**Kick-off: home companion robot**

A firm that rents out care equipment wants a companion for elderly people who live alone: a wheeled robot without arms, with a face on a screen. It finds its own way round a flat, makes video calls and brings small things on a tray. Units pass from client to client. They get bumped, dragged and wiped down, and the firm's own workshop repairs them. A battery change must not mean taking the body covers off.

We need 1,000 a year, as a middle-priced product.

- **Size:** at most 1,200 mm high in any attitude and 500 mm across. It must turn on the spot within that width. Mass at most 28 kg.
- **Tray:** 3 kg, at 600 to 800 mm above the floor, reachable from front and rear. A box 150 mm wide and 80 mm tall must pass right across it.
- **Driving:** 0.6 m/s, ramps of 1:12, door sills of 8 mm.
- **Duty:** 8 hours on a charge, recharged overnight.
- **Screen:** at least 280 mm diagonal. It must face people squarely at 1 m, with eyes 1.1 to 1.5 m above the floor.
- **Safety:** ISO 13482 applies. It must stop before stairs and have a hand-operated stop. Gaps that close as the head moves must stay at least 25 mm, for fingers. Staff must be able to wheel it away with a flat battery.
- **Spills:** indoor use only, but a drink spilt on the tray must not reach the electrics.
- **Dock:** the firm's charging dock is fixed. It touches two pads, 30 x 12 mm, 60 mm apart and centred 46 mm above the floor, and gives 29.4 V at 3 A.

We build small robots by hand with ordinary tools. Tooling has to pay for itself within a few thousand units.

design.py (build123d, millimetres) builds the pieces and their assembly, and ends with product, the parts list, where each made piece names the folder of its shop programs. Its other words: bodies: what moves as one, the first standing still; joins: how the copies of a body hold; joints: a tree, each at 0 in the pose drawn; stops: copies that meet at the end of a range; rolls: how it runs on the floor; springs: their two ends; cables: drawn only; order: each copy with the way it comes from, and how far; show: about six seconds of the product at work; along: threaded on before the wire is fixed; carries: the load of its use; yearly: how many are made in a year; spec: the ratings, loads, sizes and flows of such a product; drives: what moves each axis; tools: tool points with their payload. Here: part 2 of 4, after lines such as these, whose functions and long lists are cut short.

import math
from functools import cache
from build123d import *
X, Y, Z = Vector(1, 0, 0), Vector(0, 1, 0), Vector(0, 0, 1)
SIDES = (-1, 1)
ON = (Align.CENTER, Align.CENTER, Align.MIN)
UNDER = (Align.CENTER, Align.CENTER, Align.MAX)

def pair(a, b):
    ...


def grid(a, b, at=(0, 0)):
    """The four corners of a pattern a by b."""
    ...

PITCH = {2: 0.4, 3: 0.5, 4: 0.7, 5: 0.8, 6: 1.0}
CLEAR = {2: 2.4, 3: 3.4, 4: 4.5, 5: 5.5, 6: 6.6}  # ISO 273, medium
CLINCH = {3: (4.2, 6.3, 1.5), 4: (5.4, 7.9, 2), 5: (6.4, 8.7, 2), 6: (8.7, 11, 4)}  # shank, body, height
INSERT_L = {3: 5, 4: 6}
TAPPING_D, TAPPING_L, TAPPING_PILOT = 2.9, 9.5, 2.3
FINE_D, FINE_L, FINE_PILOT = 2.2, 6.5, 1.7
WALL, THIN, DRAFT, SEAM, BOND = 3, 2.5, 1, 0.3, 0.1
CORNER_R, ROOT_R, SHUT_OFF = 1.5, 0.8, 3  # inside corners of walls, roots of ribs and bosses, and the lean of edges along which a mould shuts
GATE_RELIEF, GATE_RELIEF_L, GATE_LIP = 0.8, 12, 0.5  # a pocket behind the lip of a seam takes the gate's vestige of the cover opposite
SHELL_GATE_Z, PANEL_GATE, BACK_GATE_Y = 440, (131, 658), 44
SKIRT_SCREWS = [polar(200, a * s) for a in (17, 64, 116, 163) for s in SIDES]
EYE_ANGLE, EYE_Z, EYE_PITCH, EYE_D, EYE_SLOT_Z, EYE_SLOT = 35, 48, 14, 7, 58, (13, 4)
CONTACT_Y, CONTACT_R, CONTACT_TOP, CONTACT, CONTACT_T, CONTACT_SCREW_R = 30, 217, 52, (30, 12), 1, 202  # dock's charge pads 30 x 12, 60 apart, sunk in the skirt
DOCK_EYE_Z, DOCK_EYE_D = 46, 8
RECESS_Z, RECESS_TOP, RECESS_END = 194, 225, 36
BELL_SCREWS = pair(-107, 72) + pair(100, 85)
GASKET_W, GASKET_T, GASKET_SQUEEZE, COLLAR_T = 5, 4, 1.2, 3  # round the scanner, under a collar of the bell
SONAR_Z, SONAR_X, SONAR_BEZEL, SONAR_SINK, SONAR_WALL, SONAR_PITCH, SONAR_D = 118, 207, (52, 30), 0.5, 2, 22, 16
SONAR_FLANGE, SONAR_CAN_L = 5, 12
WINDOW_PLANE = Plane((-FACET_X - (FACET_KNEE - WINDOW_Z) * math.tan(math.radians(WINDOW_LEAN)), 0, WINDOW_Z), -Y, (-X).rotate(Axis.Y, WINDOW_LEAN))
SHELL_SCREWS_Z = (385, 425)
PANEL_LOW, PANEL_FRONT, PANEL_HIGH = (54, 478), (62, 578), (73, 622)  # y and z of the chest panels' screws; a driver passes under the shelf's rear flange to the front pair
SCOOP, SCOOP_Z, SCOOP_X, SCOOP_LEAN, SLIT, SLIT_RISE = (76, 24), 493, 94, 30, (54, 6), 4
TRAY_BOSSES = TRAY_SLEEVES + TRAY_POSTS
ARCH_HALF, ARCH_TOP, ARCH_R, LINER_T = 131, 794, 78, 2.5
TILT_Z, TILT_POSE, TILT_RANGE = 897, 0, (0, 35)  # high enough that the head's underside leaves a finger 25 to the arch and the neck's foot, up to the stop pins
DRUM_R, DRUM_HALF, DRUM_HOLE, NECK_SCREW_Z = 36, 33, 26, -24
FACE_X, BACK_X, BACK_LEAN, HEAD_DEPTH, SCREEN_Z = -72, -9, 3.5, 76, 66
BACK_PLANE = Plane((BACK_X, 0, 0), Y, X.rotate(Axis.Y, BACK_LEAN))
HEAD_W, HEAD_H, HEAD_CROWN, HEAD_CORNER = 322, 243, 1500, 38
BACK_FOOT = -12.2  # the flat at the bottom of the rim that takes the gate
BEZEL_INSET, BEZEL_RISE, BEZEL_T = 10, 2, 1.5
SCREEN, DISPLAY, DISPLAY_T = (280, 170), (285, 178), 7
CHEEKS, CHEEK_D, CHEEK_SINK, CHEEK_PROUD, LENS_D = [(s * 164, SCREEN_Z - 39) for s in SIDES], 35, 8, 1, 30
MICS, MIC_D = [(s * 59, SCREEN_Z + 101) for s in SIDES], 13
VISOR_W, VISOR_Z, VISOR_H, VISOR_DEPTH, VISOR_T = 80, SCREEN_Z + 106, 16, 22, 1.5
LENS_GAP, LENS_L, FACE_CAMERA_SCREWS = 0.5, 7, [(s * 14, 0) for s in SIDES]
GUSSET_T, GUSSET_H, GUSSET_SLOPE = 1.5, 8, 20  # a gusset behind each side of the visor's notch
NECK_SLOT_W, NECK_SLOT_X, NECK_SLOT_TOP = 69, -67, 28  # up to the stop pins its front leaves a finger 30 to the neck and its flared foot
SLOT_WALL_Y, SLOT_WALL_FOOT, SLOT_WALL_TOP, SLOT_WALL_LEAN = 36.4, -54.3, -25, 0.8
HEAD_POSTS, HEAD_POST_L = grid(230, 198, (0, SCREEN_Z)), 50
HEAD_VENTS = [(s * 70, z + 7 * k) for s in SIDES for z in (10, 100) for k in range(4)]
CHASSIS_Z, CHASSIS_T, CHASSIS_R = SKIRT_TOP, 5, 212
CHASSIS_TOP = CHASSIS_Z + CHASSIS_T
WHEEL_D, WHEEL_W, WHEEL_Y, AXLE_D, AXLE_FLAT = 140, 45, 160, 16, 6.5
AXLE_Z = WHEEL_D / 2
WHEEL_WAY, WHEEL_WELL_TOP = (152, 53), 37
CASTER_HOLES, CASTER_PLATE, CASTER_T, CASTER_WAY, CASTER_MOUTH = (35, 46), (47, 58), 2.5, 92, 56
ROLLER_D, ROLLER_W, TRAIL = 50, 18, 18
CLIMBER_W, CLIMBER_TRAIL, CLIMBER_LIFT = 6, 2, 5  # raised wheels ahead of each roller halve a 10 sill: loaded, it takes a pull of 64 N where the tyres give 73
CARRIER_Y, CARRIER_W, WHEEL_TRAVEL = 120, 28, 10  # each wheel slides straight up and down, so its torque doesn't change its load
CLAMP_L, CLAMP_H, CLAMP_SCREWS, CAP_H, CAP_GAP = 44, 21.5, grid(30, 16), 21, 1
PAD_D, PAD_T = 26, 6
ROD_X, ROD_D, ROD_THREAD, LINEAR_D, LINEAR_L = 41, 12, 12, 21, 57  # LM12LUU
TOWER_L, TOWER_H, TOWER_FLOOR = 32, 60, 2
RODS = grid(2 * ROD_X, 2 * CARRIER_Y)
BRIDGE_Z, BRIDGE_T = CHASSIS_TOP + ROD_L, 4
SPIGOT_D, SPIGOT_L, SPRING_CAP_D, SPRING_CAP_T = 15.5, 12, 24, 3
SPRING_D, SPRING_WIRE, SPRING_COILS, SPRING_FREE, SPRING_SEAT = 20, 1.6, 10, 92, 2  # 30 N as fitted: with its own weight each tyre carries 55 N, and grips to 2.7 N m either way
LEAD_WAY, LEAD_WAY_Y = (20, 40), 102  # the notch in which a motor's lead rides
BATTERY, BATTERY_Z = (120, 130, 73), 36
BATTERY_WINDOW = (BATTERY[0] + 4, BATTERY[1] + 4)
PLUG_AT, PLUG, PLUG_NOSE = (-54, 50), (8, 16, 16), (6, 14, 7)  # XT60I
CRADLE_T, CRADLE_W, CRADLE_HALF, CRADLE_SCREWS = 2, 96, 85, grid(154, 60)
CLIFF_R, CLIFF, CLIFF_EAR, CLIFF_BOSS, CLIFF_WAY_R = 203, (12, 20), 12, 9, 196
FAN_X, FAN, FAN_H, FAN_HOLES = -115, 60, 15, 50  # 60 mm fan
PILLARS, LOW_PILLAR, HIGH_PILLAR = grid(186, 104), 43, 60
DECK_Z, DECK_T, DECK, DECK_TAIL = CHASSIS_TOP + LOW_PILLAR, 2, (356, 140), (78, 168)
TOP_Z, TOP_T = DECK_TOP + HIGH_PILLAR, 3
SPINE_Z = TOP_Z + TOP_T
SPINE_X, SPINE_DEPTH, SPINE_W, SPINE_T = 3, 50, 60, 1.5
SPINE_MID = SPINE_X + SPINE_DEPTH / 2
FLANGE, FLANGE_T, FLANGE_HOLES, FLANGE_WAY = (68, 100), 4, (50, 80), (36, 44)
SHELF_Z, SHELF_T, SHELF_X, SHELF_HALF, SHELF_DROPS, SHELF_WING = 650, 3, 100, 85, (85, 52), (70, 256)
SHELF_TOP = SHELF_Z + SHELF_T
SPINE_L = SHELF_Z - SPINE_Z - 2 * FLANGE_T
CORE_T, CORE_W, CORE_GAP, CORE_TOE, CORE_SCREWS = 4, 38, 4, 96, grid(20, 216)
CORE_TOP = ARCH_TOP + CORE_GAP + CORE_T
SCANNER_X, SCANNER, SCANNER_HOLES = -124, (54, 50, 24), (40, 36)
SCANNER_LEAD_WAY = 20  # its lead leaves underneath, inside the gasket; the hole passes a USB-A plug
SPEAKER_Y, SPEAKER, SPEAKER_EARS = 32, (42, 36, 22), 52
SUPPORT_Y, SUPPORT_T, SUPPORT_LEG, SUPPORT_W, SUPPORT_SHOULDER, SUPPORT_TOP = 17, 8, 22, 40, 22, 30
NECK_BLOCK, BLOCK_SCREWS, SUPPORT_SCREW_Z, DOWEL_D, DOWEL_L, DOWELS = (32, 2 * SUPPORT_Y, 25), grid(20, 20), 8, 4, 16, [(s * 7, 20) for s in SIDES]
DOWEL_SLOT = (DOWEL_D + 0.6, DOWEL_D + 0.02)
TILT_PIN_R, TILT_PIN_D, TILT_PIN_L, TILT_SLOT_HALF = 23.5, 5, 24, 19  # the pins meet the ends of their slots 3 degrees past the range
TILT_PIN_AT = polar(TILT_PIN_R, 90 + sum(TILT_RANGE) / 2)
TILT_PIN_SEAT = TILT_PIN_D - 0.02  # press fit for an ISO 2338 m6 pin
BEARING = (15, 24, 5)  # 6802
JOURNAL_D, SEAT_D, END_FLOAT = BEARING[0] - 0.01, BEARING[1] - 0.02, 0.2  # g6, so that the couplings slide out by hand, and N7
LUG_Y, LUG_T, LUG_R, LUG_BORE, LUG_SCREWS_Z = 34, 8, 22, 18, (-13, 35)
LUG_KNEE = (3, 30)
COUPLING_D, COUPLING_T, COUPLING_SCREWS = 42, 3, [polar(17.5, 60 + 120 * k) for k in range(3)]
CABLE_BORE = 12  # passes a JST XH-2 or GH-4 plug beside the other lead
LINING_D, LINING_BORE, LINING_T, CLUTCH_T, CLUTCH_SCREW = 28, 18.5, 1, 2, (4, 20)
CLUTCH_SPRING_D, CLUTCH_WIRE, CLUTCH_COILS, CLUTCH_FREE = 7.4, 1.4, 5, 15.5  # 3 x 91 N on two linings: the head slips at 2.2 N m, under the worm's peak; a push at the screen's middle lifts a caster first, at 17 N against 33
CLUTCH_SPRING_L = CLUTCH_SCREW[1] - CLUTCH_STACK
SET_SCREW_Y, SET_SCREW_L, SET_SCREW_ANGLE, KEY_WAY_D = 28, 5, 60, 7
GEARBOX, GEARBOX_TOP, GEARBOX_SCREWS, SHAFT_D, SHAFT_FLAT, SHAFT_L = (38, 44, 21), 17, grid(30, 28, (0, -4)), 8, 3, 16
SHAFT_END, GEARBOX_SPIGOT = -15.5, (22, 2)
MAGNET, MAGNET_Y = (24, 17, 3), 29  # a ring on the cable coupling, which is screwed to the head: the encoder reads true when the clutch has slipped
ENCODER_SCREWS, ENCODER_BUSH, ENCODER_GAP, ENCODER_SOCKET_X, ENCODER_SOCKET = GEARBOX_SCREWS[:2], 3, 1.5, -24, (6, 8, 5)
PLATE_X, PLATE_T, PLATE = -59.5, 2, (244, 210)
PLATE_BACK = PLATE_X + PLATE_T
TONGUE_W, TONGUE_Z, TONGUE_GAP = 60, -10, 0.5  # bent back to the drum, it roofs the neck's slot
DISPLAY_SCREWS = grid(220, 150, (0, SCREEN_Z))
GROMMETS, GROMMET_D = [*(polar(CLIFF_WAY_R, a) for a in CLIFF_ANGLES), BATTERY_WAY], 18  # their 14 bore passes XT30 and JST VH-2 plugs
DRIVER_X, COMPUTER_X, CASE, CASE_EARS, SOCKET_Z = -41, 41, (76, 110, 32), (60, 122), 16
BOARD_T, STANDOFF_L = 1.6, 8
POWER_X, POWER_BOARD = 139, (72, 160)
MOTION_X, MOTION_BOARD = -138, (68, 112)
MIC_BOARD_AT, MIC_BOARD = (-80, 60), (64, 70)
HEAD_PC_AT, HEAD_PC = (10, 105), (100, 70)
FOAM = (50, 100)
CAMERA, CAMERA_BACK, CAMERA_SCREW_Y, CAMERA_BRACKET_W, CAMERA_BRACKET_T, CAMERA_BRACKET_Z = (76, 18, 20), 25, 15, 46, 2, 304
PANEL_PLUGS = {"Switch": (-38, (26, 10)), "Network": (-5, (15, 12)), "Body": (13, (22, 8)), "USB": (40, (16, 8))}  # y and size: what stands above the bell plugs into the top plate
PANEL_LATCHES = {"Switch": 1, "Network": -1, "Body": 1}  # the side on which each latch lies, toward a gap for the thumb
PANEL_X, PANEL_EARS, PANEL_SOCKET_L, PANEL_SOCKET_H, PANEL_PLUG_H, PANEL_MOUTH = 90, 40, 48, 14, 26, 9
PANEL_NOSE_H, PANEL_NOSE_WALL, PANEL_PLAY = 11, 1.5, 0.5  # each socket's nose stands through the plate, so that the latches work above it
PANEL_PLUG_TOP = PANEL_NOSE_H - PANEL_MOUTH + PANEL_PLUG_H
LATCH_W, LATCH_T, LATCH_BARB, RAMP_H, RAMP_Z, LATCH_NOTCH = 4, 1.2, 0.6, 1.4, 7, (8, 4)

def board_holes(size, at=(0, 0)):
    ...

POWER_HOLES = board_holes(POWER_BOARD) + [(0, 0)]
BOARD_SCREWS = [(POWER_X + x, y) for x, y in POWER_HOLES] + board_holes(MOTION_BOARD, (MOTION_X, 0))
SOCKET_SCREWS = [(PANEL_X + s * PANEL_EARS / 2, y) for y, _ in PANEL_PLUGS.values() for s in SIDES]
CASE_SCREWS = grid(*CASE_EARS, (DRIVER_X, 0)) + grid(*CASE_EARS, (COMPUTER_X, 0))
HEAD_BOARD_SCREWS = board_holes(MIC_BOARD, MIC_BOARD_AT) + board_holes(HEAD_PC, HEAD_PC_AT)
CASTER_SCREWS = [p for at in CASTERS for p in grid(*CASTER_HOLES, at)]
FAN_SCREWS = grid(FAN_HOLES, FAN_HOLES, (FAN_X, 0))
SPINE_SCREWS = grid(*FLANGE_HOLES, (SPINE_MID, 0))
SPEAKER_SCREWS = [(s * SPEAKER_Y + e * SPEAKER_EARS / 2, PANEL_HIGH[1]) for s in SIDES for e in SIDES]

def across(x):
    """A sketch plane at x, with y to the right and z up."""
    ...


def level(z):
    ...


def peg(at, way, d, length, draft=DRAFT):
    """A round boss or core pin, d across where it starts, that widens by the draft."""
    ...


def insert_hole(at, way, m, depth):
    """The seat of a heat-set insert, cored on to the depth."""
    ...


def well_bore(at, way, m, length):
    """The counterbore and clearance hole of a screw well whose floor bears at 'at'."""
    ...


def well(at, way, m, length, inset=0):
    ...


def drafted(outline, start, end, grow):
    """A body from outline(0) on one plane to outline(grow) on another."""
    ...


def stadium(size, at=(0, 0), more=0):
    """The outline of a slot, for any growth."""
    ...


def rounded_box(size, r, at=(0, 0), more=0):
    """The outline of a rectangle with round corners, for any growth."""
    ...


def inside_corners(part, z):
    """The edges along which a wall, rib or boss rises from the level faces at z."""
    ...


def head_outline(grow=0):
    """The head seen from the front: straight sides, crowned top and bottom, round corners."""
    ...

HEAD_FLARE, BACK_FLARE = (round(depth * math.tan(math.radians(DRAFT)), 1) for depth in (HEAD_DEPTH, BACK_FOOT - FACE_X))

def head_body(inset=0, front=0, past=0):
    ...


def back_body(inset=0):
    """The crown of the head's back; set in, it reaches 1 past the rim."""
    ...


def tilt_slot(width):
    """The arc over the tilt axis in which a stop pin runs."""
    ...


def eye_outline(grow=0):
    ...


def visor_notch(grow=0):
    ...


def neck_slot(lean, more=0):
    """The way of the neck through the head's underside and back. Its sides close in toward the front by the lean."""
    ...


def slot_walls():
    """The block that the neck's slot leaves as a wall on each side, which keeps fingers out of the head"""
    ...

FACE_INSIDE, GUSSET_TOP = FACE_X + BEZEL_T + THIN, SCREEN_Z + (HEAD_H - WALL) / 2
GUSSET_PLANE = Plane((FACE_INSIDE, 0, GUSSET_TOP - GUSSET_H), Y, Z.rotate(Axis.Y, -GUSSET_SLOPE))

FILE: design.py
def visor_gussets():
    """The wedge under the head's top, of which the visor's notch leaves a gusset on each side"""
    outline = rounded_box((VISOR_W + 2 * GUSSET_T, GUSSET_H), 0.5, (0, GUSSET_TOP - GUSSET_H / 2))
    with BuildPart() as p:
        add(drafted(outline, across(FACE_X + VISOR_DEPTH), across(FACE_INSIDE - 0.5), 0.3))
        split(bisect_by=GUSSET_PLANE)
    return p.part


def rim_relief(more=0):
    """The pocket in the housing's rim that faces the gate of the head's back"""
    with BuildPart() as p:
        with BuildSketch(BACK_PLANE):
            add(head_outline(BACK_FLARE - GATE_LIP + more))
            with Locations((BACK_GATE_Y, SCREEN_Z - HEAD_H / 2)):
                Rectangle(GATE_RELIEF_L + 2 * more, GATE_RELIEF_L, mode=Mode.INTERSECT)
        extrude(amount=GATE_RELIEF + more, both=True)
    return p.part


def make_head_housing():
    hollow = head_body(THIN, BEZEL_T + THIN, 1)
    with BuildPart() as p:
        add(head_body())
        add(hollow, mode=Mode.SUBTRACT)
        add(visor_gussets())
        add(rim_relief(), mode=Mode.SUBTRACT)
        with BuildSketch(across(FACE_X)):  # rebate of the bezel
            with Locations((0, BEZEL_RISE)):
                add(head_outline(0.2 - BEZEL_INSET))
            add(visor_notch(2.8), mode=Mode.SUBTRACT)
        extrude(amount=BEZEL_T, mode=Mode.SUBTRACT)
        with BuildSketch(across(FACE_X)):
            with Locations((0, SCREEN_Z)):
                RectangleRounded(DISPLAY[0] + 1.5, DISPLAY[1] + 1.5, 2)
            with Locations(MICS):
                Circle(MIC_D / 2)
        extrude(amount=5, mode=Mode.SUBTRACT)
        add([peg((PLATE_X, y, z), -X, 7.5, 9.5) for y, z in HEAD_POSTS])
        add([insert_hole((PLATE_X, y, z), -X, 3, 8.5) for y, z in HEAD_POSTS], mode=Mode.SUBTRACT)
        add(drafted(lambda g: visor_notch(g + BOND), across(FACE_X + VISOR_DEPTH), across(FACE_X - 1), 0.25), mode=Mode.SUBTRACT)
        add([peg((FACE_X + CHEEK_SINK, y, z), -X, CHEEK_D + BOND, 12) for y, z in CHEEKS], mode=Mode.SUBTRACT)
        add(slot_walls())
        add([neck_slot(SLOT_WALL_LEAN) & hollow, neck_slot(SHUT_OFF)], mode=Mode.SUBTRACT)
    return p.part


def make_head_bezel():
    with BuildPart() as p:
        with BuildSketch(across(FACE_X)):
            with Locations((0, BEZEL_RISE)):
                add(head_outline(-BEZEL_INSET))
            add(visor_notch(3), mode=Mode.SUBTRACT)
            with Locations((0, SCREEN_Z)):
                RectangleRounded(SCREEN[0] + 1, SCREEN[1] + 1, 1.5, mode=Mode.SUBTRACT)
            with Locations(MICS):
                Circle(MIC_D / 2 + 0.2, mode=Mode.SUBTRACT)
            with Locations(CHEEKS):
                Circle(CHEEK_D / 2 + 0.4, mode=Mode.SUBTRACT)
        extrude(amount=BEZEL_T)
    return p.part


BACK_SEATS = [(PLATE_BACK + HEAD_POST_L, y, z) for y, z in HEAD_POSTS]


def back_slot(more=0):
    return drafted(rounded_box((NECK_SLOT_W, 200), 3, (0, NECK_SLOT_TOP - 100), more), across(BACK_X - 10), across(BACK_X + 45), 0.8)


def make_head_back():
    with BuildPart() as p:
        add(back_body())
        add(back_body(THIN) - [well(at, X, 3, 40) for at in BACK_SEATS], mode=Mode.SUBTRACT)
        add([well(at, X, 3, 12) for at in BACK_SEATS if at[2] > SCREEN_Z])  # the upper wells reach past the leaning rim
        add([well_bore(at, X, 3, 40) for at in BACK_SEATS], mode=Mode.SUBTRACT)
        add(back_slot(), mode=Mode.SUBTRACT)
        split(bisect_by=across(BACK_FOOT))
        with BuildSketch(across(BACK_X)):
            with Locations(HEAD_VENTS):
                SlotOverall(50, 3)
        extrude(amount=50, mode=Mode.SUBTRACT)
    return p.part


def make_camera_visor():
    """Its face lies on z = 0 and looks up."""
    with BuildPart() as p:
        add(drafted(rounded_box((VISOR_W, VISOR_H), 5), level(-VISOR_DEPTH), level(0), -0.25))
        fillet(p.faces().sort_by(Axis.Z)[-1].edges(), 2)
        add(drafted(rounded_box((VISOR_W, VISOR_H), 5, more=-VISOR_T), level(-VISOR_DEPTH), level(-VISOR_T), -0.25), mode=Mode.SUBTRACT)
        fillet(inside_corners(p.part, -VISOR_T), ROOT_R)
        for x, y in FACE_CAMERA_SCREWS:  # bosses of the camera
            seat = (x, y, -VISOR_T - LENS_GAP - LENS_L)
            add(peg(seat, Z, 4.4, LENS_GAP + LENS_L + 0.5))
            add(peg(seat, Z, FINE_PILOT, LENS_L, 0), mode=Mode.SUBTRACT)
    return p.part


CHEEK_H, CHEEK_FLOOR, LENS_SINK, CHEEK_LEAD_X = CHEEK_SINK + CHEEK_PROUD, 2, 2, 10
LENS_TAB_R, LENS_TAB = 13.2, (2.2, 1.2)  # a tab inside the button's rim takes its gate, clear of the seat


def make_cheek_seat():
    with BuildPart() as p:
        add(peg((0, 0, 0), Z, CHEEK_D, CHEEK_H))
        add(peg((0, 0, CHEEK_FLOOR), Z, LENS_D - 1.4, CHEEK_H), mode=Mode.SUBTRACT)
        fillet(inside_corners(p.part, CHEEK_FLOOR), CHEEK_FLOOR / 2)
        add(peg((0, 0, CHEEK_H - LENS_SINK), Z, LENS_D + 1 + SEAM, LENS_SINK, 0), mode=Mode.SUBTRACT)
        with Locations((CHEEK_LEAD_X, 0)):
            Hole(2)  # lead
    return p.part


def make_cheek_button():
    """A domed touch key."""
    r, rise, t = LENS_D / 2 + 0.5, 4, 1.6
    with BuildPart() as p:
        with BuildSketch(Plane.XZ):
            with BuildLine():
                crown = TangentArc((0, LENS_SINK + rise), (r, LENS_SINK), tangent=(1, 0))
                hollow = TangentArc((0, LENS_SINK + rise - t), (r - t, 1), tangent=(1, 0))
                Polyline(crown @ 1, (r, 0), (r - t, 0), hollow @ 1)
                Line(crown @ 0, hollow @ 0)
            make_face()
        revolve(axis=Axis.Z)
        with Locations((LENS_TAB_R, 0)):
            Box(*LENS_TAB, LENS_SINK, align=ON)
    return p.part


# ---------------------------------------------------------------- sheet metal

def mirrored(half):
    return [(-x, z) for x, z in half[::-1]] + list(half)


# Bent pieces: the middle line of the sheet in x and z, its thickness, and the inner radius of each bend
CRADLE_FOLD = mirrored([(BATTERY[0] / 2 + 3, BATTERY_Z - CRADLE_T / 2), (BATTERY[0] / 2 + 3, CHASSIS_Z - CRADLE_T / 2), (CRADLE_HALF, CHASSIS_Z - CRADLE_T / 2)]), CRADLE_T, [2] * 4
SPINE_FOLD = mirrored([((SPINE_W - SPINE_T) / 2, z) for z in (SPINE_T / 2, SPINE_DEPTH)]), SPINE_T, [1.5] * 2
SHELF_FOLD = [(s * (SHELF_X - SHELF_T / 2), z) for s, drop in zip(SIDES, SHELF_DROPS) for z in (SHELF_T / 2, SHELF_T - drop)[::s]], SHELF_T, [4] * 2
CORE_LEG = ARCH_HALF + CORE_GAP + CORE_T / 2
CORE_FOLD = mirrored([(CORE_LEG, CORE_TOP - CORE_T / 2), (CORE_LEG, SHELF_TOP + CORE_T / 2), (CORE_TOE, SHELF_TOP + CORE_T / 2)]), CORE_T, [5, ARCH_R + CORE_GAP, ARCH_R + CORE_GAP, 5]
CAMERA_SLOPE = [WINDOW_PLANE.from_local_coords((0, v, -CAMERA_BACK - CAMERA_BRACKET_T / 2)) for v in (-11, 20)]
CAMERA_FOLD = [(p.X, p.Z) for p in CAMERA_SLOPE] + [(SPINE_X - CAMERA_BRACKET_T / 2, z) for z in (CAMERA_SLOPE[1].Z, CAMERA_BRACKET_Z + 9)], CAMERA_BRACKET_T, [2] * 2
CONTACT_FOLD = [(-5, -CONTACT_T / 2)] + [(CONTACT_R - CONTACT_SCREW_R - CONTACT_T / 2, z) for z in (-CONTACT_T / 2, -CONTACT[1])], CONTACT_T, [1]
TONGUE_FOLD = [(TONGUE_Z, -PLATE_X - DRUM_R - TONGUE_GAP), (TONGUE_Z, PLATE_T / 2), (SCREEN_Z + PLATE[1] / 2, PLATE_T / 2)], PLATE_T, [2]


def fold_section(line, t, radii):
    """The section of a bent sheet, in the XZ plane."""
    points = [Vector(p) for p in line]
    ways = [(b - a).normalized() for a, b in zip(points, points[1:])]
    normals = [w.rotate(Axis.Z, 90) for w in ways]
    mitres = [normals[0], *((a + b) / (1 + a.dot(b)) for a, b in zip(normals, normals[1:])), normals[-1]]
    with BuildSketch() as s:
        right, left = ([p + m * side * t / 2 for p, m in zip(points, mitres)] for side in SIDES)
        Polygon(*right, *left[::-1], align=None)
        for k, r in enumerate(radii, 1):
            inner, outer = (left, right) if ways[k - 1].cross(ways[k]).Z > 0 else (right, left)
            fillet(s.vertices().sort_by_distance(inner[k])[0], r)
            fillet(s.vertices().sort_by_distance(outer[k])[0], r + t)
    return Plane.XZ * s.sketch


def holes(*patterns):
    """A sketch of round holes: (diameter, places), ..."""
    with BuildSketch() as s:
        for d, places in patterns:
            with Locations(places):
                Circle(d / 2)
    return s.sketch


def make_chassis_plate():
    with BuildPart() as p:
        with BuildSketch():
            Circle(CHASSIS_R)
            with Locations(pair(0, WHEEL_Y - WHEEL_WAY[1] / 2 + 51)):
                RectangleRounded(WHEEL_WAY[0], 100, 4, mode=Mode.SUBTRACT)
            with Locations(pair(0, LEAD_WAY_Y + 30)):
                RectangleRounded(CLAMP_L + 6, 60, 4, mode=Mode.SUBTRACT)
            with Locations(pair(0, LEAD_WAY_Y)):
                RectangleRounded(*LEAD_WAY, 4, mode=Mode.SUBTRACT)
            RectangleRounded(*BATTERY_WINDOW, 4, mode=Mode.SUBTRACT)
            add(holes((CLINCH[5][0], CASTER_SCREWS + CRADLE_SCREWS), (CLINCH[4][0], SKIRT_SCREWS + FAN_SCREWS),
                      (CLEAR[6], PILLARS + RODS), (GROMMET_D, GROMMETS), (FAN - 6, [(FAN_X, 0)])), mode=Mode.SUBTRACT)
        extrude(amount=CHASSIS_T)
    return p.part


def make_battery_cradle():
    with BuildPart() as p:
        extrude(fold_section(*CRADLE_FOLD), amount=CRADLE_W / 2, both=True)
        extrude(holes((CLEAR[5], CRADLE_SCREWS)), amount=CHASSIS_TOP, mode=Mode.SUBTRACT)
    return p.part


def make_guide_bridge():
    with BuildPart() as p:
        with BuildSketch():
            SlotCenterToCenter(2 * ROD_X, PAD_D)
            with GridLocations(ROD_X, 0, 3, 1):
                Circle(CLEAR[6] / 2, mode=Mode.SUBTRACT)
        extrude(amount=BRIDGE_T)
    return p.part


def make_electronics_deck():
    with BuildPart() as p:
        with BuildSketch():
            RectangleRounded(*DECK, 5)
            with Locations((POWER_X, 0)):
                RectangleRounded(*DECK_TAIL, 5)
            add(holes((CLEAR[6], PILLARS), (CLINCH[3][0], BOARD_SCREWS + CASE_SCREWS)), mode=Mode.SUBTRACT)
            with Locations((FAN_X, 0)):
                RectangleRounded(40, 80, 8, mode=Mode.SUBTRACT)
        extrude(amount=DECK_T)
    return p.part


def make_top_plate():
    with BuildPart() as p:
        with BuildSketch() as s:
            half = [(BELL_SCREWS[3][0] + 16, BELL_SCREWS[3][1] + 11), (BELL_SCREWS[1][0] - 8, BELL_SCREWS[1][1] + 12), (SCANNER_X - 32, 32)]
            Polygon(*half, *[(x, -y) for x, y in half[::-1]], align=None)
            fillet(s.vertices(), 8)
            add(holes((CLEAR[6], PILLARS + SPINE_SCREWS), (CLINCH[4][0], BELL_SCREWS), (CLEAR[3], grid(*SCANNER_HOLES, (SCANNER_X, 0)) + SOCKET_SCREWS), (64, [(-50, 0)]),
                      (SCANNER_LEAD_WAY, [(SCANNER_X, 0)])), mode=Mode.SUBTRACT)
            add(holes((8, CASE_SCREWS + [(x, y) for x, y in BOARD_SCREWS if abs(x) < half[0][0]])), mode=Mode.SUBTRACT)  # a driver reaches the deck's screws
            with Locations((SPINE_MID, 0)):
                RectangleRounded(*FLANGE_WAY, 4, mode=Mode.SUBTRACT)
            for name, (y, size) in PANEL_PLUGS.items():
                room = PANEL_NOSE_WALL + PANEL_PLAY
                add(rounded_box(size, 1, (PANEL_X, y))(room), mode=Mode.SUBTRACT)
                if name in PANEL_LATCHES:
                    with Locations((PANEL_X, y + PANEL_LATCHES[name] * (size[1] / 2 + room))):
                        RectangleRounded(LATCH_NOTCH[0], 2 * LATCH_NOTCH[1], 1, mode=Mode.SUBTRACT)
        extrude(amount=TOP_T)
    return p.part


def make_spine():
    """A channel along y, its web on z = 0."""
    foot = SPINE_Z + FLANGE_T
    with BuildPart() as p:
        extrude(fold_section(*SPINE_FOLD), amount=SPINE_L, dir=Y)
        web = holes((CLEAR[5], [(0, z - foot) for z in SHELL_SCREWS_Z]), (CLINCH[4][0], [(s * CAMERA_SCREW_Y, CAMERA_BRACKET_Z - foot) for s in SIDES]))
        extrude(web, amount=SPINE_T, mode=Mode.SUBTRACT)
    return p.part


def make_spine_flange():
    with BuildPart() as p:
        with BuildSketch():
            RectangleRounded(*FLANGE, 6)
            RectangleRounded(*FLANGE_WAY, 4, mode=Mode.SUBTRACT)
            add(holes((CLINCH[6][0], grid(*FLANGE_HOLES))), mode=Mode.SUBTRACT)
        extrude(amount=FLANGE_T)
    return p.part


def make_shelf():
    drop = PANEL_HIGH[1] - SHELF_Z
    with BuildPart() as p:
        extrude(fold_section(*SHELF_FOLD), amount=SHELF_HALF, both=True)
        with BuildSketch():
            RectangleRounded(*SHELF_WING, 6)
        extrude(amount=SHELF_T)
        with BuildSketch():
            add(holes((CLEAR[6], SPINE_SCREWS), (CLEAR[5], CORE_SCREWS), (CLEAR[4], TRAY_BOSSES)))
            with Locations((SPINE_MID, 0)):
                RectangleRounded(*FLANGE_WAY, 4)
        extrude(amount=SHELF_T, mode=Mode.SUBTRACT)
        panel = [(s * PANEL_HIGH[0], drop) for s in SIDES]
        extrude(Plane.YZ * holes((CLEAR[4], [(s * PANEL_FRONT[0], PANEL_FRONT[1] - SHELF_Z) for s in SIDES])), amount=-SHELF_X, mode=Mode.SUBTRACT)
        extrude(Plane.YZ * holes((CLINCH[4][0], panel), (CLINCH[3][0], [(y, drop) for y, _ in SPEAKER_SCREWS])), amount=SHELF_X, mode=Mode.SUBTRACT)
    return p.part


SINK_D = {4: 9, 5: 11.2}  # ISO 10642


def make_arch_core(drilled=True):
    """It spans along x."""
    with BuildPart() as p:
        extrude(fold_section(*CORE_FOLD), amount=CORE_W / 2, both=True)
        extrude(level(SHELF_TOP) * holes((CLINCH[5][0], [(y, x) for x, y in CORE_SCREWS])), amount=CORE_T, mode=Mode.SUBTRACT)
        if drilled:
            with Locations([Plane((y, x, CORE_TOP - CORE_T), z_dir=-Z) for x, y in BLOCK_SCREWS]):
                CounterSinkHole(CLEAR[4] / 2, SINK_D[4] / 2, CORE_T, 90)
    return p.part


def make_camera_bracket():
    with BuildPart() as p:
        extrude(fold_section(*CAMERA_FOLD), amount=CAMERA_BRACKET_W / 2, both=True)
        extrude(WINDOW_PLANE.offset(-CAMERA_BACK) * holes((CLEAR[3], [(s * CAMERA_SCREW_Y, 0) for s in SIDES])), amount=3, both=True, mode=Mode.SUBTRACT)
        extrude(Plane.YZ * holes((CLEAR[4], [(s * CAMERA_SCREW_Y, CAMERA_BRACKET_Z) for s in SIDES])), amount=SPINE_X, mode=Mode.SUBTRACT)
    return p.part


def make_charge_contact():
    with BuildPart() as p:
        extrude(fold_section(*CONTACT_FOLD), amount=CONTACT[0] / 2, both=True)
        Hole(CLEAR[3] / 2)
    return p.part


def make_head_plate():
    """Its x points up the head."""
    upright = Plane((0, 0, 0), -Y, Z)
    with BuildPart() as p:
        with BuildSketch(upright):
            with Locations((0, SCREEN_Z)):
                RectangleRounded(*PLATE, 6)
            for width, top, r in ((2 * SLOT_WALL_Y + 3, SLOT_WALL_TOP + 2, 2), (TONGUE_W + 2 * PLATE_T, TONGUE_Z + 5, 0.9)):
                with Locations((0, top)):
                    RectangleRounded(width, 60, r, align=UNDER[1:], mode=Mode.SUBTRACT)
        extrude(amount=PLATE_T)
        extrude(fold_section(*TONGUE_FOLD), amount=TONGUE_W / 2, both=True)
        with BuildSketch(upright):
            with Locations(MICS):
                RectangleRounded(26, 30, 5)
            for size, at in (((60, 44), HEAD_PC_AT), ((44, 60), (80, 30)), ((36, 40), MIC_BOARD_AT), ((44, 44), (0, 28)), ((40, 30), (-78, 122)), ((40, 36), (-76, -6))):
                with Locations(at):
                    RectangleRounded(*size, 8)
            add(holes((CLEAR[3], HEAD_POSTS + DISPLAY_SCREWS), (CLEAR[4], LUG_SCREWS), (CLINCH[3][0], HEAD_BOARD_SCREWS)))
        extrude(amount=PLATE_T, mode=Mode.SUBTRACT)
    return p.part


def make_stop_pad():
    with BuildPart() as p:
        Cylinder(PAD_D / 2, PAD_T, align=ON)
        Hole(ROD_D / 2 - 0.3)
    return p.part


def make_scanner_gasket():
    with BuildPart() as p:
        with BuildSketch():
            add(rounded_box(SCANNER, 4)(GASKET_W))
            add(rounded_box(SCANNER, 4)(-0.5), mode=Mode.SUBTRACT)
        extrude(amount=GASKET_T)
    return p.part


def make_battery_foam():
    with BuildPart() as p:
        with BuildSketch():
            RectangleRounded(*FOAM, 5)
        extrude(amount=FOAM_T)
    return p.part


FOAM_T = DECK_Z - BATTERY_Z - BATTERY[2] + 2  # squeezed by 2
LUG_SCREWS = [(s * (LUG_Y + LUG_T / 2), z) for s in SIDES for z in LUG_SCREWS_Z]


# ---------------------------------------------------------------- milled and turned pieces

TOWER_FOOT, SADDLE_Z = CHASSIS_TOP + PAD_T + WHEEL_TRAVEL - AXLE_Z, AXLE_FLAT + CLAMP_H
TOWER_TOP, LINEAR_SEAT, ROD_WAY = TOWER_FOOT + TOWER_H, LINEAR_D + 0.03, ROD_D + 2
TAP_DEPTH, DRILL_DEPTH, LEAD_IN = 11, 15, 0.4
SUPPORT_FOOT, SUPPORT_BORE = CORE_TOP - TILT_Z, GEARBOX_SPIGOT[0]
SUPPORT_SCREW, SUPPORT_DOWELS = (0, SUPPORT_FOOT + SUPPORT_SCREW_Z), [(x, SUPPORT_FOOT + z) for x, z in DOWELS]
SPRING_Z = AXLE_Z + SADDLE_Z - SPRING_SEAT

SPRING_L = BRIDGE_Z - SPRING_CAP_T - SPRING_Z


def tapped_hole(at, way, m):
    return peg(at, way, m, TAP_DEPTH, 0) + peg(at, way, m - PITCH[m], DRILL_DEPTH, 0)


def lead_in(at, way, d):
    return Solid.make_cone(d / 2 + LEAD_IN, d / 2 - 1, LEAD_IN + 1, Plane(at, z_dir=way))


def carrier_outline():
    inner, outer = ROD_X - TOWER_L / 2, ROD_X + TOWER_L / 2
    with BuildSketch() as s:
        half = [(CLAMP_L / 2, AXLE_FLAT), (CLAMP_L / 2, TOWER_FOOT), (outer, TOWER_FOOT), (outer, TOWER_TOP), (inner, TOWER_TOP), (inner, SADDLE_Z)]
        Polygon(*mirrored(half), align=None)
        fillet(s.vertices().filter_by_position(Axis.X, -inner, inner).filter_by_position(Axis.Y, TOWER_FOOT, SADDLE_Z), 6.5)
    return s.sketch


def make_wheel_carrier():
    """The axle is the y axis; its flat bears on the foot, between two towers for the linear bearings."""
    towers = [(s * ROD_X, 0, TOWER_TOP) for s in SIDES]
    with BuildPart() as p:
        extrude(Plane.XZ * carrier_outline(), amount=CARRIER_W / 2, both=True)
        with Locations(towers):
            CounterBoreHole(ROD_WAY / 2, LINEAR_SEAT / 2, TOWER_H - TOWER_FLOOR)  # seat of the LM12LUU
        add([lead_in(at, -Z, LINEAR_SEAT) for at in towers], mode=Mode.SUBTRACT)
        with Locations((0, 0, SADDLE_Z)):
            Hole(SPRING_D / 2 + 0.25, SPRING_SEAT)
            with Locations(CLAMP_SCREWS):
                Hole(3)
    return p.part


def cap_outline():
    top = AXLE_FLAT - CAP_GAP
    with BuildSketch() as s:
        with Locations((0, top - CAP_H / 2)):
            Rectangle(CLAMP_L, CAP_H)
        with Locations((0, AXLE_D / 2)):
            SlotCenterToCenter(AXLE_D, AXLE_D, rotation=90, mode=Mode.SUBTRACT)
    return s.sketch


def make_axle_cap():
    with BuildPart() as p:
        extrude(Plane.XZ * cap_outline(), amount=CARRIER_W / 2, both=True)
        with Locations(CLAMP_SCREWS):
            Hole(CLEAR[6] / 2)
    return p.part


def support_outline():
    with BuildSketch() as s:
        half = [(SUPPORT_LEG / 2, SUPPORT_FOOT + 0.5), (SUPPORT_LEG / 2, -29), (SUPPORT_W / 2, -22), (SUPPORT_W / 2, SUPPORT_SHOULDER), (SUPPORT_LEG / 2, SUPPORT_TOP)]
        Polygon(*mirrored(half), align=None)
        fillet(s.vertices().filter_by_position(Axis.Y, SUPPORT_FOOT + 1, 50), 6.5)
    return s.sketch


def dowel_slot():
    """The first dowel places a support; the second only clocks it, in a slot that points at the first."""
    return stadium(DOWEL_SLOT, SUPPORT_DOWELS[1])(0)


def make_neck_support():
    """Its inner face lies on z = 0, and its foot toward -y."""
    with BuildPart() as p:
        with BuildSketch():
            add(support_outline())
            add(holes((SUPPORT_BORE, [(0, 0)]), (CLEAR[3], GEARBOX_SCREWS), (3, [(0, NECK_SCREW_Z)]), (DOWEL_D, SUPPORT_DOWELS[:1])), mode=Mode.SUBTRACT)
            add([tilt_slot(TILT_PIN_D + 1), dowel_slot()], mode=Mode.SUBTRACT)
        extrude(amount=SUPPORT_T)
        with Locations((0, 0, SUPPORT_T)):
            Hole(SEAT_D / 2, BEARING[2])  # seat of the 6802
            with Locations(SUPPORT_SCREW):
                CounterSinkHole(CLEAR[5] / 2, SINK_D[5] / 2, SUPPORT_T, 90)
        add([lead_in(Z * SUPPORT_T, -Z, SEAT_D), lead_in(Z * 0, Z, SUPPORT_BORE), lead_in(SUPPORT_DOWELS[0], Z, DOWEL_D)], mode=Mode.SUBTRACT)
        chamfer(p.faces().sort_by(Axis.Z)[0].inner_wires().sort_by_distance(SUPPORT_DOWELS[1])[0].edges(), LEAD_IN)
    return p.part


def make_neck_block():
    """Both supports are dowelled to its sides, which sets their bearing seats in line."""
    with BuildPart() as p:
        Box(*NECK_BLOCK, align=ON)
        extrude(Plane.XZ * holes((DOWEL_D, DOWELS), (5 - PITCH[5], [(0, SUPPORT_SCREW_Z)])), amount=SUPPORT_Y, both=True, mode=Mode.SUBTRACT)
        add([peg((0, s * SUPPORT_Y, SUPPORT_SCREW_Z), Y * -s, 5, TAP_DEPTH, 0) for s in SIDES], mode=Mode.SUBTRACT)
        add([lead_in((x, s * SUPPORT_Y, z), Y * -s, DOWEL_D) for x, z in DOWELS for s in SIDES], mode=Mode.SUBTRACT)
        add([tapped_hole((x, y, 0), Z, 4) for x, y in BLOCK_SCREWS], mode=Mode.SUBTRACT)
    return p.part


def lug_outline():
    with BuildSketch() as s:
        with BuildLine():
            low, high = (Vector(PLATE_BACK, z + 8 * way) for z, way in zip(LUG_SCREWS_Z, SIDES))
            touch = [(v.normalized() * LUG_R).rotate(Axis.Z, -way * math.degrees(math.acos(LUG_R / v.length))) for v, way in zip((low, Vector(LUG_KNEE)), SIDES)]
            Polyline(touch[1], LUG_KNEE, high, low, touch[0])
            ThreePointArc(touch[0], (LUG_R, 0), touch[1])
        make_face()
    return s.sketch


def make_head_lug():
    with BuildPart() as p:
        with BuildSketch():
            add(lug_outline())
            add(holes((LUG_BORE, [(0, 0)]), (3, COUPLING_SCREWS), (TILT_PIN_SEAT, [TILT_PIN_AT])), mode=Mode.SUBTRACT)
        extrude(amount=LUG_T)
        add([lead_in(Z * LUG_T, -Z, LUG_BORE), lead_in(Z * 0, Z, LUG_BORE)], mode=Mode.SUBTRACT)
        add([tapped_hole((PLATE_BACK, z, LUG_T / 2), X, 4) for z in LUG_SCREWS_Z], mode=Mode.SUBTRACT)
    return p.part


# Turned pieces: (diameter, length) of each step, from z = 0 up
CAP_STEPS = (SPRING_CAP_D, SPRING_CAP_T), (SPIGOT_D, SPIGOT_L)
PILOT_D, COLLAR_END = LUG_BORE - 0.04, SUPPORT_Y + SUPPORT_T + END_FLOAT
JOURNAL_STEP = (JOURNAL_D, BEARING[2] + END_FLOAT)  # journal of the 6802
COUPLING_STEPS = (COUPLING_D, COUPLING_T), (PILOT_D, LUG_Y + LUG_T - MAGNET_Y), (MAGNET[1] - 0.06, MAGNET_Y - COLLAR_END), JOURNAL_STEP
DRIVE_STEPS = (LINING_D, COUPLING_T), (PILOT_D, LINING_T + LUG_T), (17.4, LUG_Y - COLLAR_END), JOURNAL_STEP
SET_SCREW_Z = LUG_Y + LUG_T + LINING_T + COUPLING_T - SET_SCREW_Y


def step_profile(steps):
    """Radius and height along a stepped shaft, with a chamfer at each end."""
    points, z = [], 0
    for d, length in steps:
        points += [(d / 2, z), (d / 2, z + length)]
        z += length
    first, last = points[0][0], points[-1][0]
    return [(first - LEAD_IN, 0), (first, LEAD_IN), *points[1:-1], (last, z - LEAD_IN), (last - LEAD_IN, z)]


def turned(profile):
    """A solid of revolution from (radius, height) points that rise from end to end."""
    with BuildPart() as p:
        with BuildSketch(Plane.XZ):
            Polygon((0, profile[0][1]), *profile, (0, profile[-1][1]), align=None)
        revolve(axis=Axis.Z)
    return p.part


def make_spring_cap():
    with BuildPart() as p:
        add(turned(step_profile(CAP_STEPS)))
        Hole(3)
    return p.part


def make_wheel_spring():
    with BuildPart() as p:
        Cylinder(SPRING_D / 2, SPRING_L, align=ON)
        Hole(SPRING_D / 2 - SPRING_WIRE)
    return p.part


def make_clutch_spring():
    with BuildPart() as p:
        Cylinder(CLUTCH_SPRING_D / 2, CLUTCH_SPRING_L, align=ON)
        Hole(CLUTCH_SPRING_D / 2 - CLUTCH_WIRE)
    return p.part


def make_clutch_plate():
    with BuildPart() as p:
        Cylinder(LUG_R, CLUTCH_T, align=ON)
        Hole(LINING_BORE / 2)
        with Locations(COUPLING_SCREWS):
            Hole(CLUTCH_SCREW[0] / 2 + 0.15)
    return p.part


def shaft_outline(play=0):
    """The gearmotor's shaft with its flat."""
    with BuildSketch() as s:
        Circle(SHAFT_D / 2 + play)
        with Locations((SHAFT_FLAT + play + SHAFT_D, 0)):
            Rectangle(2 * SHAFT_D, 2 * SHAFT_D, mode=Mode.SUBTRACT)
    return s.sketch


SHAFT_PLAY = 0.04


def make_drive_coupling():
    """Its flange is the disc of the slip clutch; a set screw locks it on the shaft's flat."""
    with BuildPart() as p:
        add(turned(step_profile(DRIVE_STEPS)))
        extrude(shaft_outline(SHAFT_PLAY), amount=30, mode=Mode.SUBTRACT)
        add(peg(Z * SET_SCREW_Z, X, 4, LUG_BORE, 0), mode=Mode.SUBTRACT)
    return p.part


def make_cable_coupling():
    with BuildPart() as p:
        add(turned(step_profile(COUPLING_STEPS)))
        Hole(CABLE_BORE / 2)
        with Locations(COUPLING_SCREWS):
            Hole(CLEAR[3] / 2)
    return p.part


# ---------------------------------------------------------------- bought units

def make_hub_stator():
    """The fixed axle with the stator. The wheel's middle is z = 0, and the axle points to +z."""
    end = WHEEL_Y - CARRIER_Y + CARRIER_W / 2
    with BuildPart() as p:
        add(turned([(AXLE_D / 2, -17), (AXLE_D / 2, -11), (50, -11), (50, 11), (AXLE_D / 2, 11), (AXLE_D / 2, end)]))
        with Locations((AXLE_FLAT + 5, 0, end)):
            Box(10, AXLE_D, CARRIER_W + 1, align=UNDER, mode=Mode.SUBTRACT)
    return p.part


RIM_R = 58


def make_hub_rotor():
    half = WHEEL_W / 2
    with BuildPart() as p:
        add(turned([(22, -half), (50, 3 - half), (RIM_R, 3 - half), (RIM_R, half - 3), (50, half - 3), (22, half)]))
        add(turned([(AXLE_D / 2 + 0.03, -17.1), (AXLE_D / 2 + 0.03, -11.1), (50.5, -11.1), (50.5, 11.1), (AXLE_D / 2 + 0.03, 11.1), (AXLE_D / 2 + 0.03, half)]), mode=Mode.SUBTRACT)
    return p.part


def make_tyre():
    with BuildPart() as p:
        Cylinder(WHEEL_D / 2, WHEEL_W)
        fillet(p.edges().filter_by(GeomType.CIRCLE), 9)
        Hole(RIM_R)
    return p.part


RACE_R, RACE_H, FORK_T, CASTER_AXLE_D, CASTER_PLAY = 17, 5, 2.5, 6, 0.2
CLIMBER_Y, CLIMBER_Z = ROLLER_W / 2 + FORK_T + 2 * CASTER_PLAY + CLIMBER_W / 2, ROLLER_D / 2 + CLIMBER_LIFT
FORK_Z = CHASSIS_Z - CASTER_T - RACE_H - 0.1


def make_caster_plate():
    """The casters' origin is on the floor, under the swivel."""
    with BuildPart() as p:
        with BuildSketch(level(CHASSIS_Z)):
            RectangleRounded(*CASTER_PLATE, 6)
            add(holes((CLEAR[5], grid(*CASTER_HOLES))), mode=Mode.SUBTRACT)
        extrude(amount=-CASTER_T)
        under = FORK_Z - FORK_T - 0.1
        add(turned([(8, under - 2), (8, under), (5, under), (5, FORK_Z + 0.1), (RACE_R, FORK_Z + 0.1), (RACE_R, CHASSIS_Z - 1)]))
    return p.part


def make_caster_fork():
    half = ROLLER_W / 2 + CASTER_PLAY
    stub = CLIMBER_W + 2 * CASTER_PLAY
    with BuildPart() as p:
        with BuildSketch(Plane.XZ) as s:
            Polygon((-12, FORK_Z), (CLIMBER_TRAIL - 7, CLIMBER_Z - 5), (TRAIL - 5, ROLLER_D / 2 - 8), (TRAIL + 11, ROLLER_D / 2 - 8), (12, FORK_Z), align=None)
            fillet(s.vertices().filter_by_position(Axis.Y, 0, CLIMBER_Z), 5)
        extrude(amount=half + FORK_T, both=True)
        Box(100, 2 * half, FORK_Z, align=ON, mode=Mode.SUBTRACT)
        add(peg((0, 0, FORK_Z), -Z, 2 * RACE_R, FORK_T, 0))
        add(peg((0, 0, FORK_Z), -Z, 10.1, FORK_T, 0), mode=Mode.SUBTRACT)
        add(peg((TRAIL, -half, ROLLER_D / 2), Y, CASTER_AXLE_D, 2 * half, 0))
        with Locations([Plane((CLIMBER_TRAIL, s * (half + FORK_T), CLIMBER_Z), z_dir=Y * s) for s in SIDES]):  # headed stubs of the climbing wheels
            Cylinder(CASTER_AXLE_D / 2, stub, align=ON)
            with Locations((0, 0, stub)):
                Cylinder(CASTER_AXLE_D / 2 + 2, 1.5, align=ON)
    return p.part


def caster_wheel(at, width, edge):
    with BuildPart() as p:
        with Locations(Plane(at, z_dir=Y)):
            Cylinder(ROLLER_D / 2, width)
            fillet(p.edges().filter_by(GeomType.CIRCLE), edge)
            Hole(CASTER_AXLE_D / 2 + 0.05)
    return p.part


def make_caster_roller():
    return caster_wheel((TRAIL, 0, ROLLER_D / 2), ROLLER_W, 4)


def make_climbing_wheel():
    return caster_wheel((CLIMBER_TRAIL, 0, CLIMBER_Z), CLIMBER_W, 1.5)


def block(size, r, z=0):
    """A case with round upright edges that stands on z."""
    with BuildPart() as p:
        with BuildSketch(level(z)):
            RectangleRounded(size[0], size[1], r)
        extrude(amount=size[2])
    return p.part


def make_battery():
    with BuildPart() as p:
        add(block(BATTERY, 6))
        fillet(p.edges().filter_by(Plane.XY), 3)
        add(across(BATTERY[0] / 2) * Pos(PLUG_AT[0], PLUG_AT[1] - BATTERY_Z) * block(PLUG_NOSE, 1, -PLUG_NOSE[2]), mode=Mode.SUBTRACT)  # XT60I socket
    return p.part


def make_battery_plug():
    with BuildPart() as p:
        add([block(PLUG, 2), block((PLUG_NOSE[0] + 0.06, *PLUG_NOSE[1:]), 1, -PLUG_NOSE[2])])
    return p.part


def latch_plane(name):
    """Through a connector's latch: outward from the socket's nose, and up."""
    side = PANEL_LATCHES[name]
    return Plane(Y * side * (PANEL_PLUGS[name][1][1] / 2 + PANEL_NOSE_WALL), Y * side, X * side)


def make_panel_socket(name):
    """Its flange lies on z = 0, against the plate's underside."""
    size = PANEL_PLUGS[name][1]
    with BuildPart() as p:
        add(block((PANEL_SOCKET_L, size[1] + 5, PANEL_SOCKET_H), 3, -PANEL_SOCKET_H))
        extrude(rounded_box(size, 1)(PANEL_NOSE_WALL), amount=PANEL_NOSE_H)
        add(block((*size, PANEL_MOUTH), 1, PANEL_NOSE_H - PANEL_MOUTH), mode=Mode.SUBTRACT)
        chamfer(p.faces().sort_by(Axis.Z)[-1].inner_wires()[0].edges(), LEAD_IN)
        if name in PANEL_LATCHES:
            with BuildSketch(latch_plane(name)):
                Polygon((0, RAMP_Z), (RAMP_H, RAMP_Z), (0, PANEL_NOSE_H), align=None)
            extrude(amount=LATCH_W / 2, both=True)
        with GridLocations(PANEL_EARS, 0, 2, 1):
            Hole(1.5, 8)
    return p.part


def make_panel_plug(name):
    size = PANEL_PLUGS[name][1]
    with BuildPart() as p:
        add(block((size[0], size[1] + 0.06, PANEL_PLUG_H), 1, PANEL_NOSE_H - PANEL_MOUTH))
        if name in PANEL_LATCHES:
            arm, hook, pad = RAMP_H + 0.2, RAMP_Z - 0.1, PANEL_PLUG_TOP - 2
            with BuildSketch(latch_plane(name)):
                Polygon((arm, hook - 2), (arm + LATCH_T, hook - 2), (arm + LATCH_T, pad), (arm, pad), (arm, hook), (RAMP_H - LATCH_BARB, hook), align=None)
                with Locations((0, pad - 8)):
                    Rectangle(2 * arm, LATCH_T)
            extrude(amount=LATCH_W / 2, both=True)
    return p.part


CASE_SOCKETS = (-20, 0, 20)


def make_case():
    """The finned case of the motor driver, and of the navigation computer: an ear and three sockets at each end."""
    with BuildPart() as p:
        add([block(CASE, 2), block((CASE[0], CASE_EARS[1] + 10, 2), 3)])
        with Locations(grid(*CASE_EARS)):
            Hole(CLEAR[3] / 2)
        with Locations((0, 0, CASE[2])):
            with GridLocations(0, 10, 1, 10):
                Box(CASE[0], 6, 6, align=UNDER, mode=Mode.SUBTRACT)
        with Locations([(x, 0, SOCKET_Z) for x in CASE_SOCKETS]):
            Box(12, CASE[1] + 6, 10)
    return p.part


def make_fan():
    with BuildPart() as p:
        with BuildSketch():
            RectangleRounded(FAN, FAN, 4)
            add(holes((FAN - 3, [(0, 0)]), (CLEAR[4], grid(FAN_HOLES, FAN_HOLES))), mode=Mode.SUBTRACT)
            Circle(13)
        extrude(amount=FAN_H)
        with PolarLocations(21, 4, 45):
            Box(18, 3, 2, align=ON)
        with Locations((0, 0, 9)):
            with PolarLocations(19.5, 7):
                Box(15, 12, 1, rotation=(40, 0, 0))
    return p.part


def make_scanner():
    with BuildPart() as p:
        add(block(SCANNER, 4))
        Cylinder(22, RECESS_TOP - SPINE_Z - 2, align=ON)
        fillet(p.edges().sort_by(Axis.Z)[-1], 2)
        extrude(holes((3, grid(*SCANNER_HOLES))), amount=8, mode=Mode.SUBTRACT)
    return p.part


def make_depth_camera():
    with BuildPart() as p:
        add(block(CAMERA, 6))
        extrude(level(CAMERA[2]) * holes((9, [(-26, 0), (0, 0), (26, 0)])), amount=-1, mode=Mode.SUBTRACT)
        extrude(holes((3, [(s * CAMERA_SCREW_Y, 0) for s in SIDES])), amount=8, mode=Mode.SUBTRACT)
    return p.part


def make_sonar():
    with BuildPart() as p:
        add(block((42, 20, 3), 2, -SONAR_CAN_L - 3))
        extrude(holes((SONAR_D, [(s * SONAR_PITCH / 2, 0) for s in SIDES])), amount=-SONAR_CAN_L)
    return p.part


EYE_BACK = 207


def make_side_sensor():
    with BuildPart() as p:
        with Locations((0, EYE_Z + 4)):
            Box(24, 18, 6, align=ON)
        extrude(eye_outline(-0.05), amount=10.5)
    return p.part


def make_cliff_sensor():
    """Its nose stands in a window of the pan, and its ear lies on z = 0."""
    with BuildPart() as p:
        add([block((*CLIFF, 15), 1, -11), Pos(-CLIFF_EAR / 2, 0) * block((CLIFF_EAR + 8, 8, 1.5), 3)])
        with Locations((-CLIFF_EAR, 0)):
            Hole(CLEAR[3] / 2)
    return p.part


DOCK_EYE_X = 209


def make_dock_receiver():
    with BuildPart() as p:
        add(block((14, 12, 5), 1))
        Cylinder(DOCK_EYE_D / 2 - 0.05, 9, align=ON)
    return p.part


def make_range_sensor():
    with BuildPart() as p:
        add(block((SLIT[0] + 4, SLIT[1] + 5, 8), 4, -8))
        extrude(stadium(SLIT)(-0.5), amount=0.5)
    return p.part


def make_speaker():
    with BuildPart() as p:
        add([block(SPEAKER, 4), block((SPEAKER_EARS + 8, 10, 2), 3)])
        with GridLocations(SPEAKER_EARS, 0, 2, 1):
            Hole(CLEAR[3] / 2)
        with Locations((0, 0, SPEAKER[2])):
            Cone(6, 15, 4, align=UNDER, mode=Mode.SUBTRACT)
    return p.part


STOP_L = 32


def make_stop_button():
    with BuildPart() as p:
        add(turned([(7, -STOP_L), (7, -12), (8, -12), (8, 0), (11, 0), (11, 6), (7, 6), (7, 10), (16, 10), (16, 17), (11, 21)]))
    return p.part


def make_panel_nut(d, af):
    with BuildPart() as p:
        with BuildSketch():
            RegularPolygon(af / 2, 6, major_radius=False)
            Circle(d / 2, mode=Mode.SUBTRACT)
        extrude(amount=4)
    return p.part


RELEASE_D, RELEASE_THREAD, RELEASE_L, RELEASE_BLOCK, RELEASE_GRIP = 22, 10, 20, (30, 40, 44), 8


def make_release_switch():
    """The operator: a bezel with a bar knob, on a threaded barrel."""
    r = RELEASE_D / 2
    with BuildPart() as p:
        add(turned([(r - 1.5, -RELEASE_L), (r - 1, 0.5 - RELEASE_L), (r - 1, -RELEASE_THREAD), (r, -RELEASE_THREAD), (r, 0), (14.5, 0), (14.5, 8), (12, 10)]))
        add(block((7, 24, 14), 3, 10))
    return p.part


def make_release_contacts():
    """Their carrier is pushed onto the operator's barrel."""
    with BuildPart() as p:
        add(block(RELEASE_BLOCK, 2, RELEASE_GRIP - RELEASE_L - RELEASE_BLOCK[2]))
        Hole(RELEASE_D / 2 - 1.03, RELEASE_L)
    return p.part


def make_main_switch():
    with BuildPart() as p:
        Box(21, 15, 2, align=ON)
        Box(19, 12.7, 11, align=UNDER)
        with GridLocations(7, 0, 2, 1):
            Box(0.8, 4.8, 17.1, align=UNDER)
        with BuildSketch(Plane.XZ):
            Polygon((-8.3, 2), (8.3, 2), (8.3, 3.1), (-8.3, 5.1), align=None)
        extrude(amount=5, both=True)
    return p.part


CAN_D, CAN_L = 24, 31


def make_tilt_gearmotor():
    """Its mounting face is z = 0, and the motor hangs toward -y."""
    low = GEARBOX_TOP - GEARBOX[1]
    with BuildPart() as p:
        with Locations((0, low + GEARBOX[1] / 2)):
            add(block(GEARBOX, 3, -GEARBOX[2]))
        add(peg((0, low, -CAN_D / 2 - 0.5), -Y, CAN_D, CAN_L, 0))
        add(make_ring(GEARBOX_SPIGOT[0] - 0.02, SHAFT_D + 1, GEARBOX_SPIGOT[1]))  # centres it behind the bearing
        chamfer(p.faces().sort_by(Axis.Z)[-1].outer_wire().edges(), LEAD_IN)
        extrude(holes((3, GEARBOX_SCREWS)), amount=-8, mode=Mode.SUBTRACT)
        add(turned([(SHAFT_D / 2 + 0.03, SHAFT_END), (SHAFT_D / 2 + 0.03, -11.1), (13.2, -11.1), (13.2, -5.9), (SHAFT_D / 2 + 0.03, -5.9), (SHAFT_D / 2 + 0.03, 0)]), mode=Mode.SUBTRACT)
    return p.part


def make_tilt_shaft():
    with BuildPart() as p:
        add(turned([(SHAFT_D / 2, SHAFT_END), (SHAFT_D / 2, -11), (13, -11), (13, -6), (SHAFT_D / 2, -6), (SHAFT_D / 2, 2)]))
        extrude(shaft_outline(), amount=SHAFT_L)
        chamfer(p.faces().sort_by(Axis.Z)[-1].edges(), 0.6)
    return p.part


def make_encoder_magnet():
    """Magnetised across its diameter."""
    return make_ring(*MAGNET)


def make_tilt_encoder():
    """Two tapped bushes stand on z = 0; chip and socket hang under the board, beside the magnet ring."""
    near = MAGNET[0] / 2 + ENCODER_GAP
    with BuildPart() as p:
        with BuildSketch(level(ENCODER_BUSH)):
            Polygon((-12, 14), (-20, 14), (-28, 6), (-28, -8), (-19, -21), (-12, -21), align=None)
            Circle(near, mode=Mode.SUBTRACT)
        extrude(amount=BOARD_T)
        extrude(holes((5.5, ENCODER_SCREWS)), amount=ENCODER_BUSH)
        for x, size in ((-near - 1.6, (3, 3, 1)), (ENCODER_SOCKET_X, ENCODER_SOCKET)):
            with Locations((x, 0, ENCODER_BUSH)):
                Box(*size, align=UNDER)
        with Locations(ENCODER_SCREWS):
            Hole(1.5)
    return p.part


def make_ring(outer, bore, height):
    with BuildPart() as p:
        Cylinder(outer / 2, abs(height), align=ON if height > 0 else UNDER)
        Hole(bore / 2)
    return p.part


DISPLAY_H = PLATE_X - FACE_X


def make_display():
    """Its glass lies on z = 0 and looks down."""
    with BuildPart() as p:
        with Locations((0, SCREEN_Z)):
            add([block((*SCREEN, BEZEL_T + 1), 1), block((*DISPLAY, DISPLAY_T - 0.2), 2, BEZEL_T + 0.2)])
        extrude(level(DISPLAY_H) * holes((8, DISPLAY_SCREWS)), amount=-5)
        extrude(level(DISPLAY_H) * holes((3, DISPLAY_SCREWS)), amount=-6, mode=Mode.SUBTRACT)
    return p.part


def make_head_computer():
    with BuildPart() as p:
        add([block((*HEAD_PC, BOARD_T), 3), block((76, 50, 12), 2)])
        with Locations(board_holes(HEAD_PC)):
            Hole(1.6)
        with Locations((0, 0, 12)):
            with GridLocations(7, 0, 10, 1):
                Box(4, 50, 3, align=UNDER, mode=Mode.SUBTRACT)
    return p.part


def make_camera():
    with BuildPart() as p:
        add(block((36, 10, BOARD_T), 2, -LENS_L - BOARD_T))
        Box(9, 9, LENS_L, align=UNDER)
        with Locations(FACE_CAMERA_SCREWS):
            Hole(CLEAR[2] / 2)
    return p.part


def make_microphone():
    with BuildPart() as p:
        r, shoulder = MIC_D / 2 - BOND, BEZEL_T + THIN - SEAM
        add(turned([(r - 0.5, 0), (r, 0.5), (r, shoulder), (8, shoulder), (8, 7)]))
    return p.part


def make_touch_module():
    with BuildPart() as p:
        Cylinder(13, 3.5, align=ON)
    return p.part


def make_antenna():
    with BuildPart() as p:
        add(block((14, 46, 0.6), 1))
    return p.part


def make_board(size, screws=None):
    with BuildPart() as p:
        add(block((*size, BOARD_T), 2))
        with Locations(screws or board_holes(size)):
            Hole(1.6)
    return p.part


def make_power_board():
    return make_board(POWER_BOARD, POWER_HOLES)


def make_motion_board():
    return make_board(MOTION_BOARD)


def make_microphone_board():
    return make_board(MIC_BOARD)


# ---------------------------------------------------------------- standard parts

HEADS = {"ISO4762": {3: (5.5, 3), 4: (7, 4), 5: (8.5, 5), 6: (10, 6)}, "ISO7380": {4: (7.6, 2.2), 5: (9.5, 2.75), 6: (10.5, 3.3)},
         "ISO7045": {3: (5.6, 2.4), 4: (8, 3.1)}, "ISO10642": {4: (8.96, 2.48), 5: (11.2, 3.1)}, "TAPPING": {TAPPING_D: (5.5, 2.4), FINE_D: (4.2, 1.8)}}


def make_screw(standard, m, length):
    d, h = HEADS[standard][m]
    tip = [(m / 2 - m / 10, -length), (m / 2, m / 10 - length)]
    if standard == "ISO10642":
        head, top = [(m / 2, -h), (d / 2, 0)], 0
    elif standard == "ISO4762":
        head, top = [(m / 2, 0), (d / 2, 0), (d / 2, 0.9 * h), (0.45 * d, h)], h
    else:
        head, top = [(m / 2, 0), (d / 2, 0), (d / 2, h / 4), (0.4 * d, 0.7 * h), (0.27 * d, h)], h
    with BuildPart() as p:
        add(turned(tip + head))
        with BuildSketch(level(top)):
            RegularPolygon(0.4 * m, 6)
        extrude(amount=-h / 2, mode=Mode.SUBTRACT)
    return p.part


def make_clinch_nut(m):
    shank, body, h = CLINCH[m]
    with BuildPart() as p:
        Cylinder(body / 2, h, align=ON)
        Cylinder(shank / 2, 0.9, align=UNDER)
        Hole(m / 2)
    return p.part


def make_insert(m):
    return make_ring(m + 1, m, -INSERT_L[m])
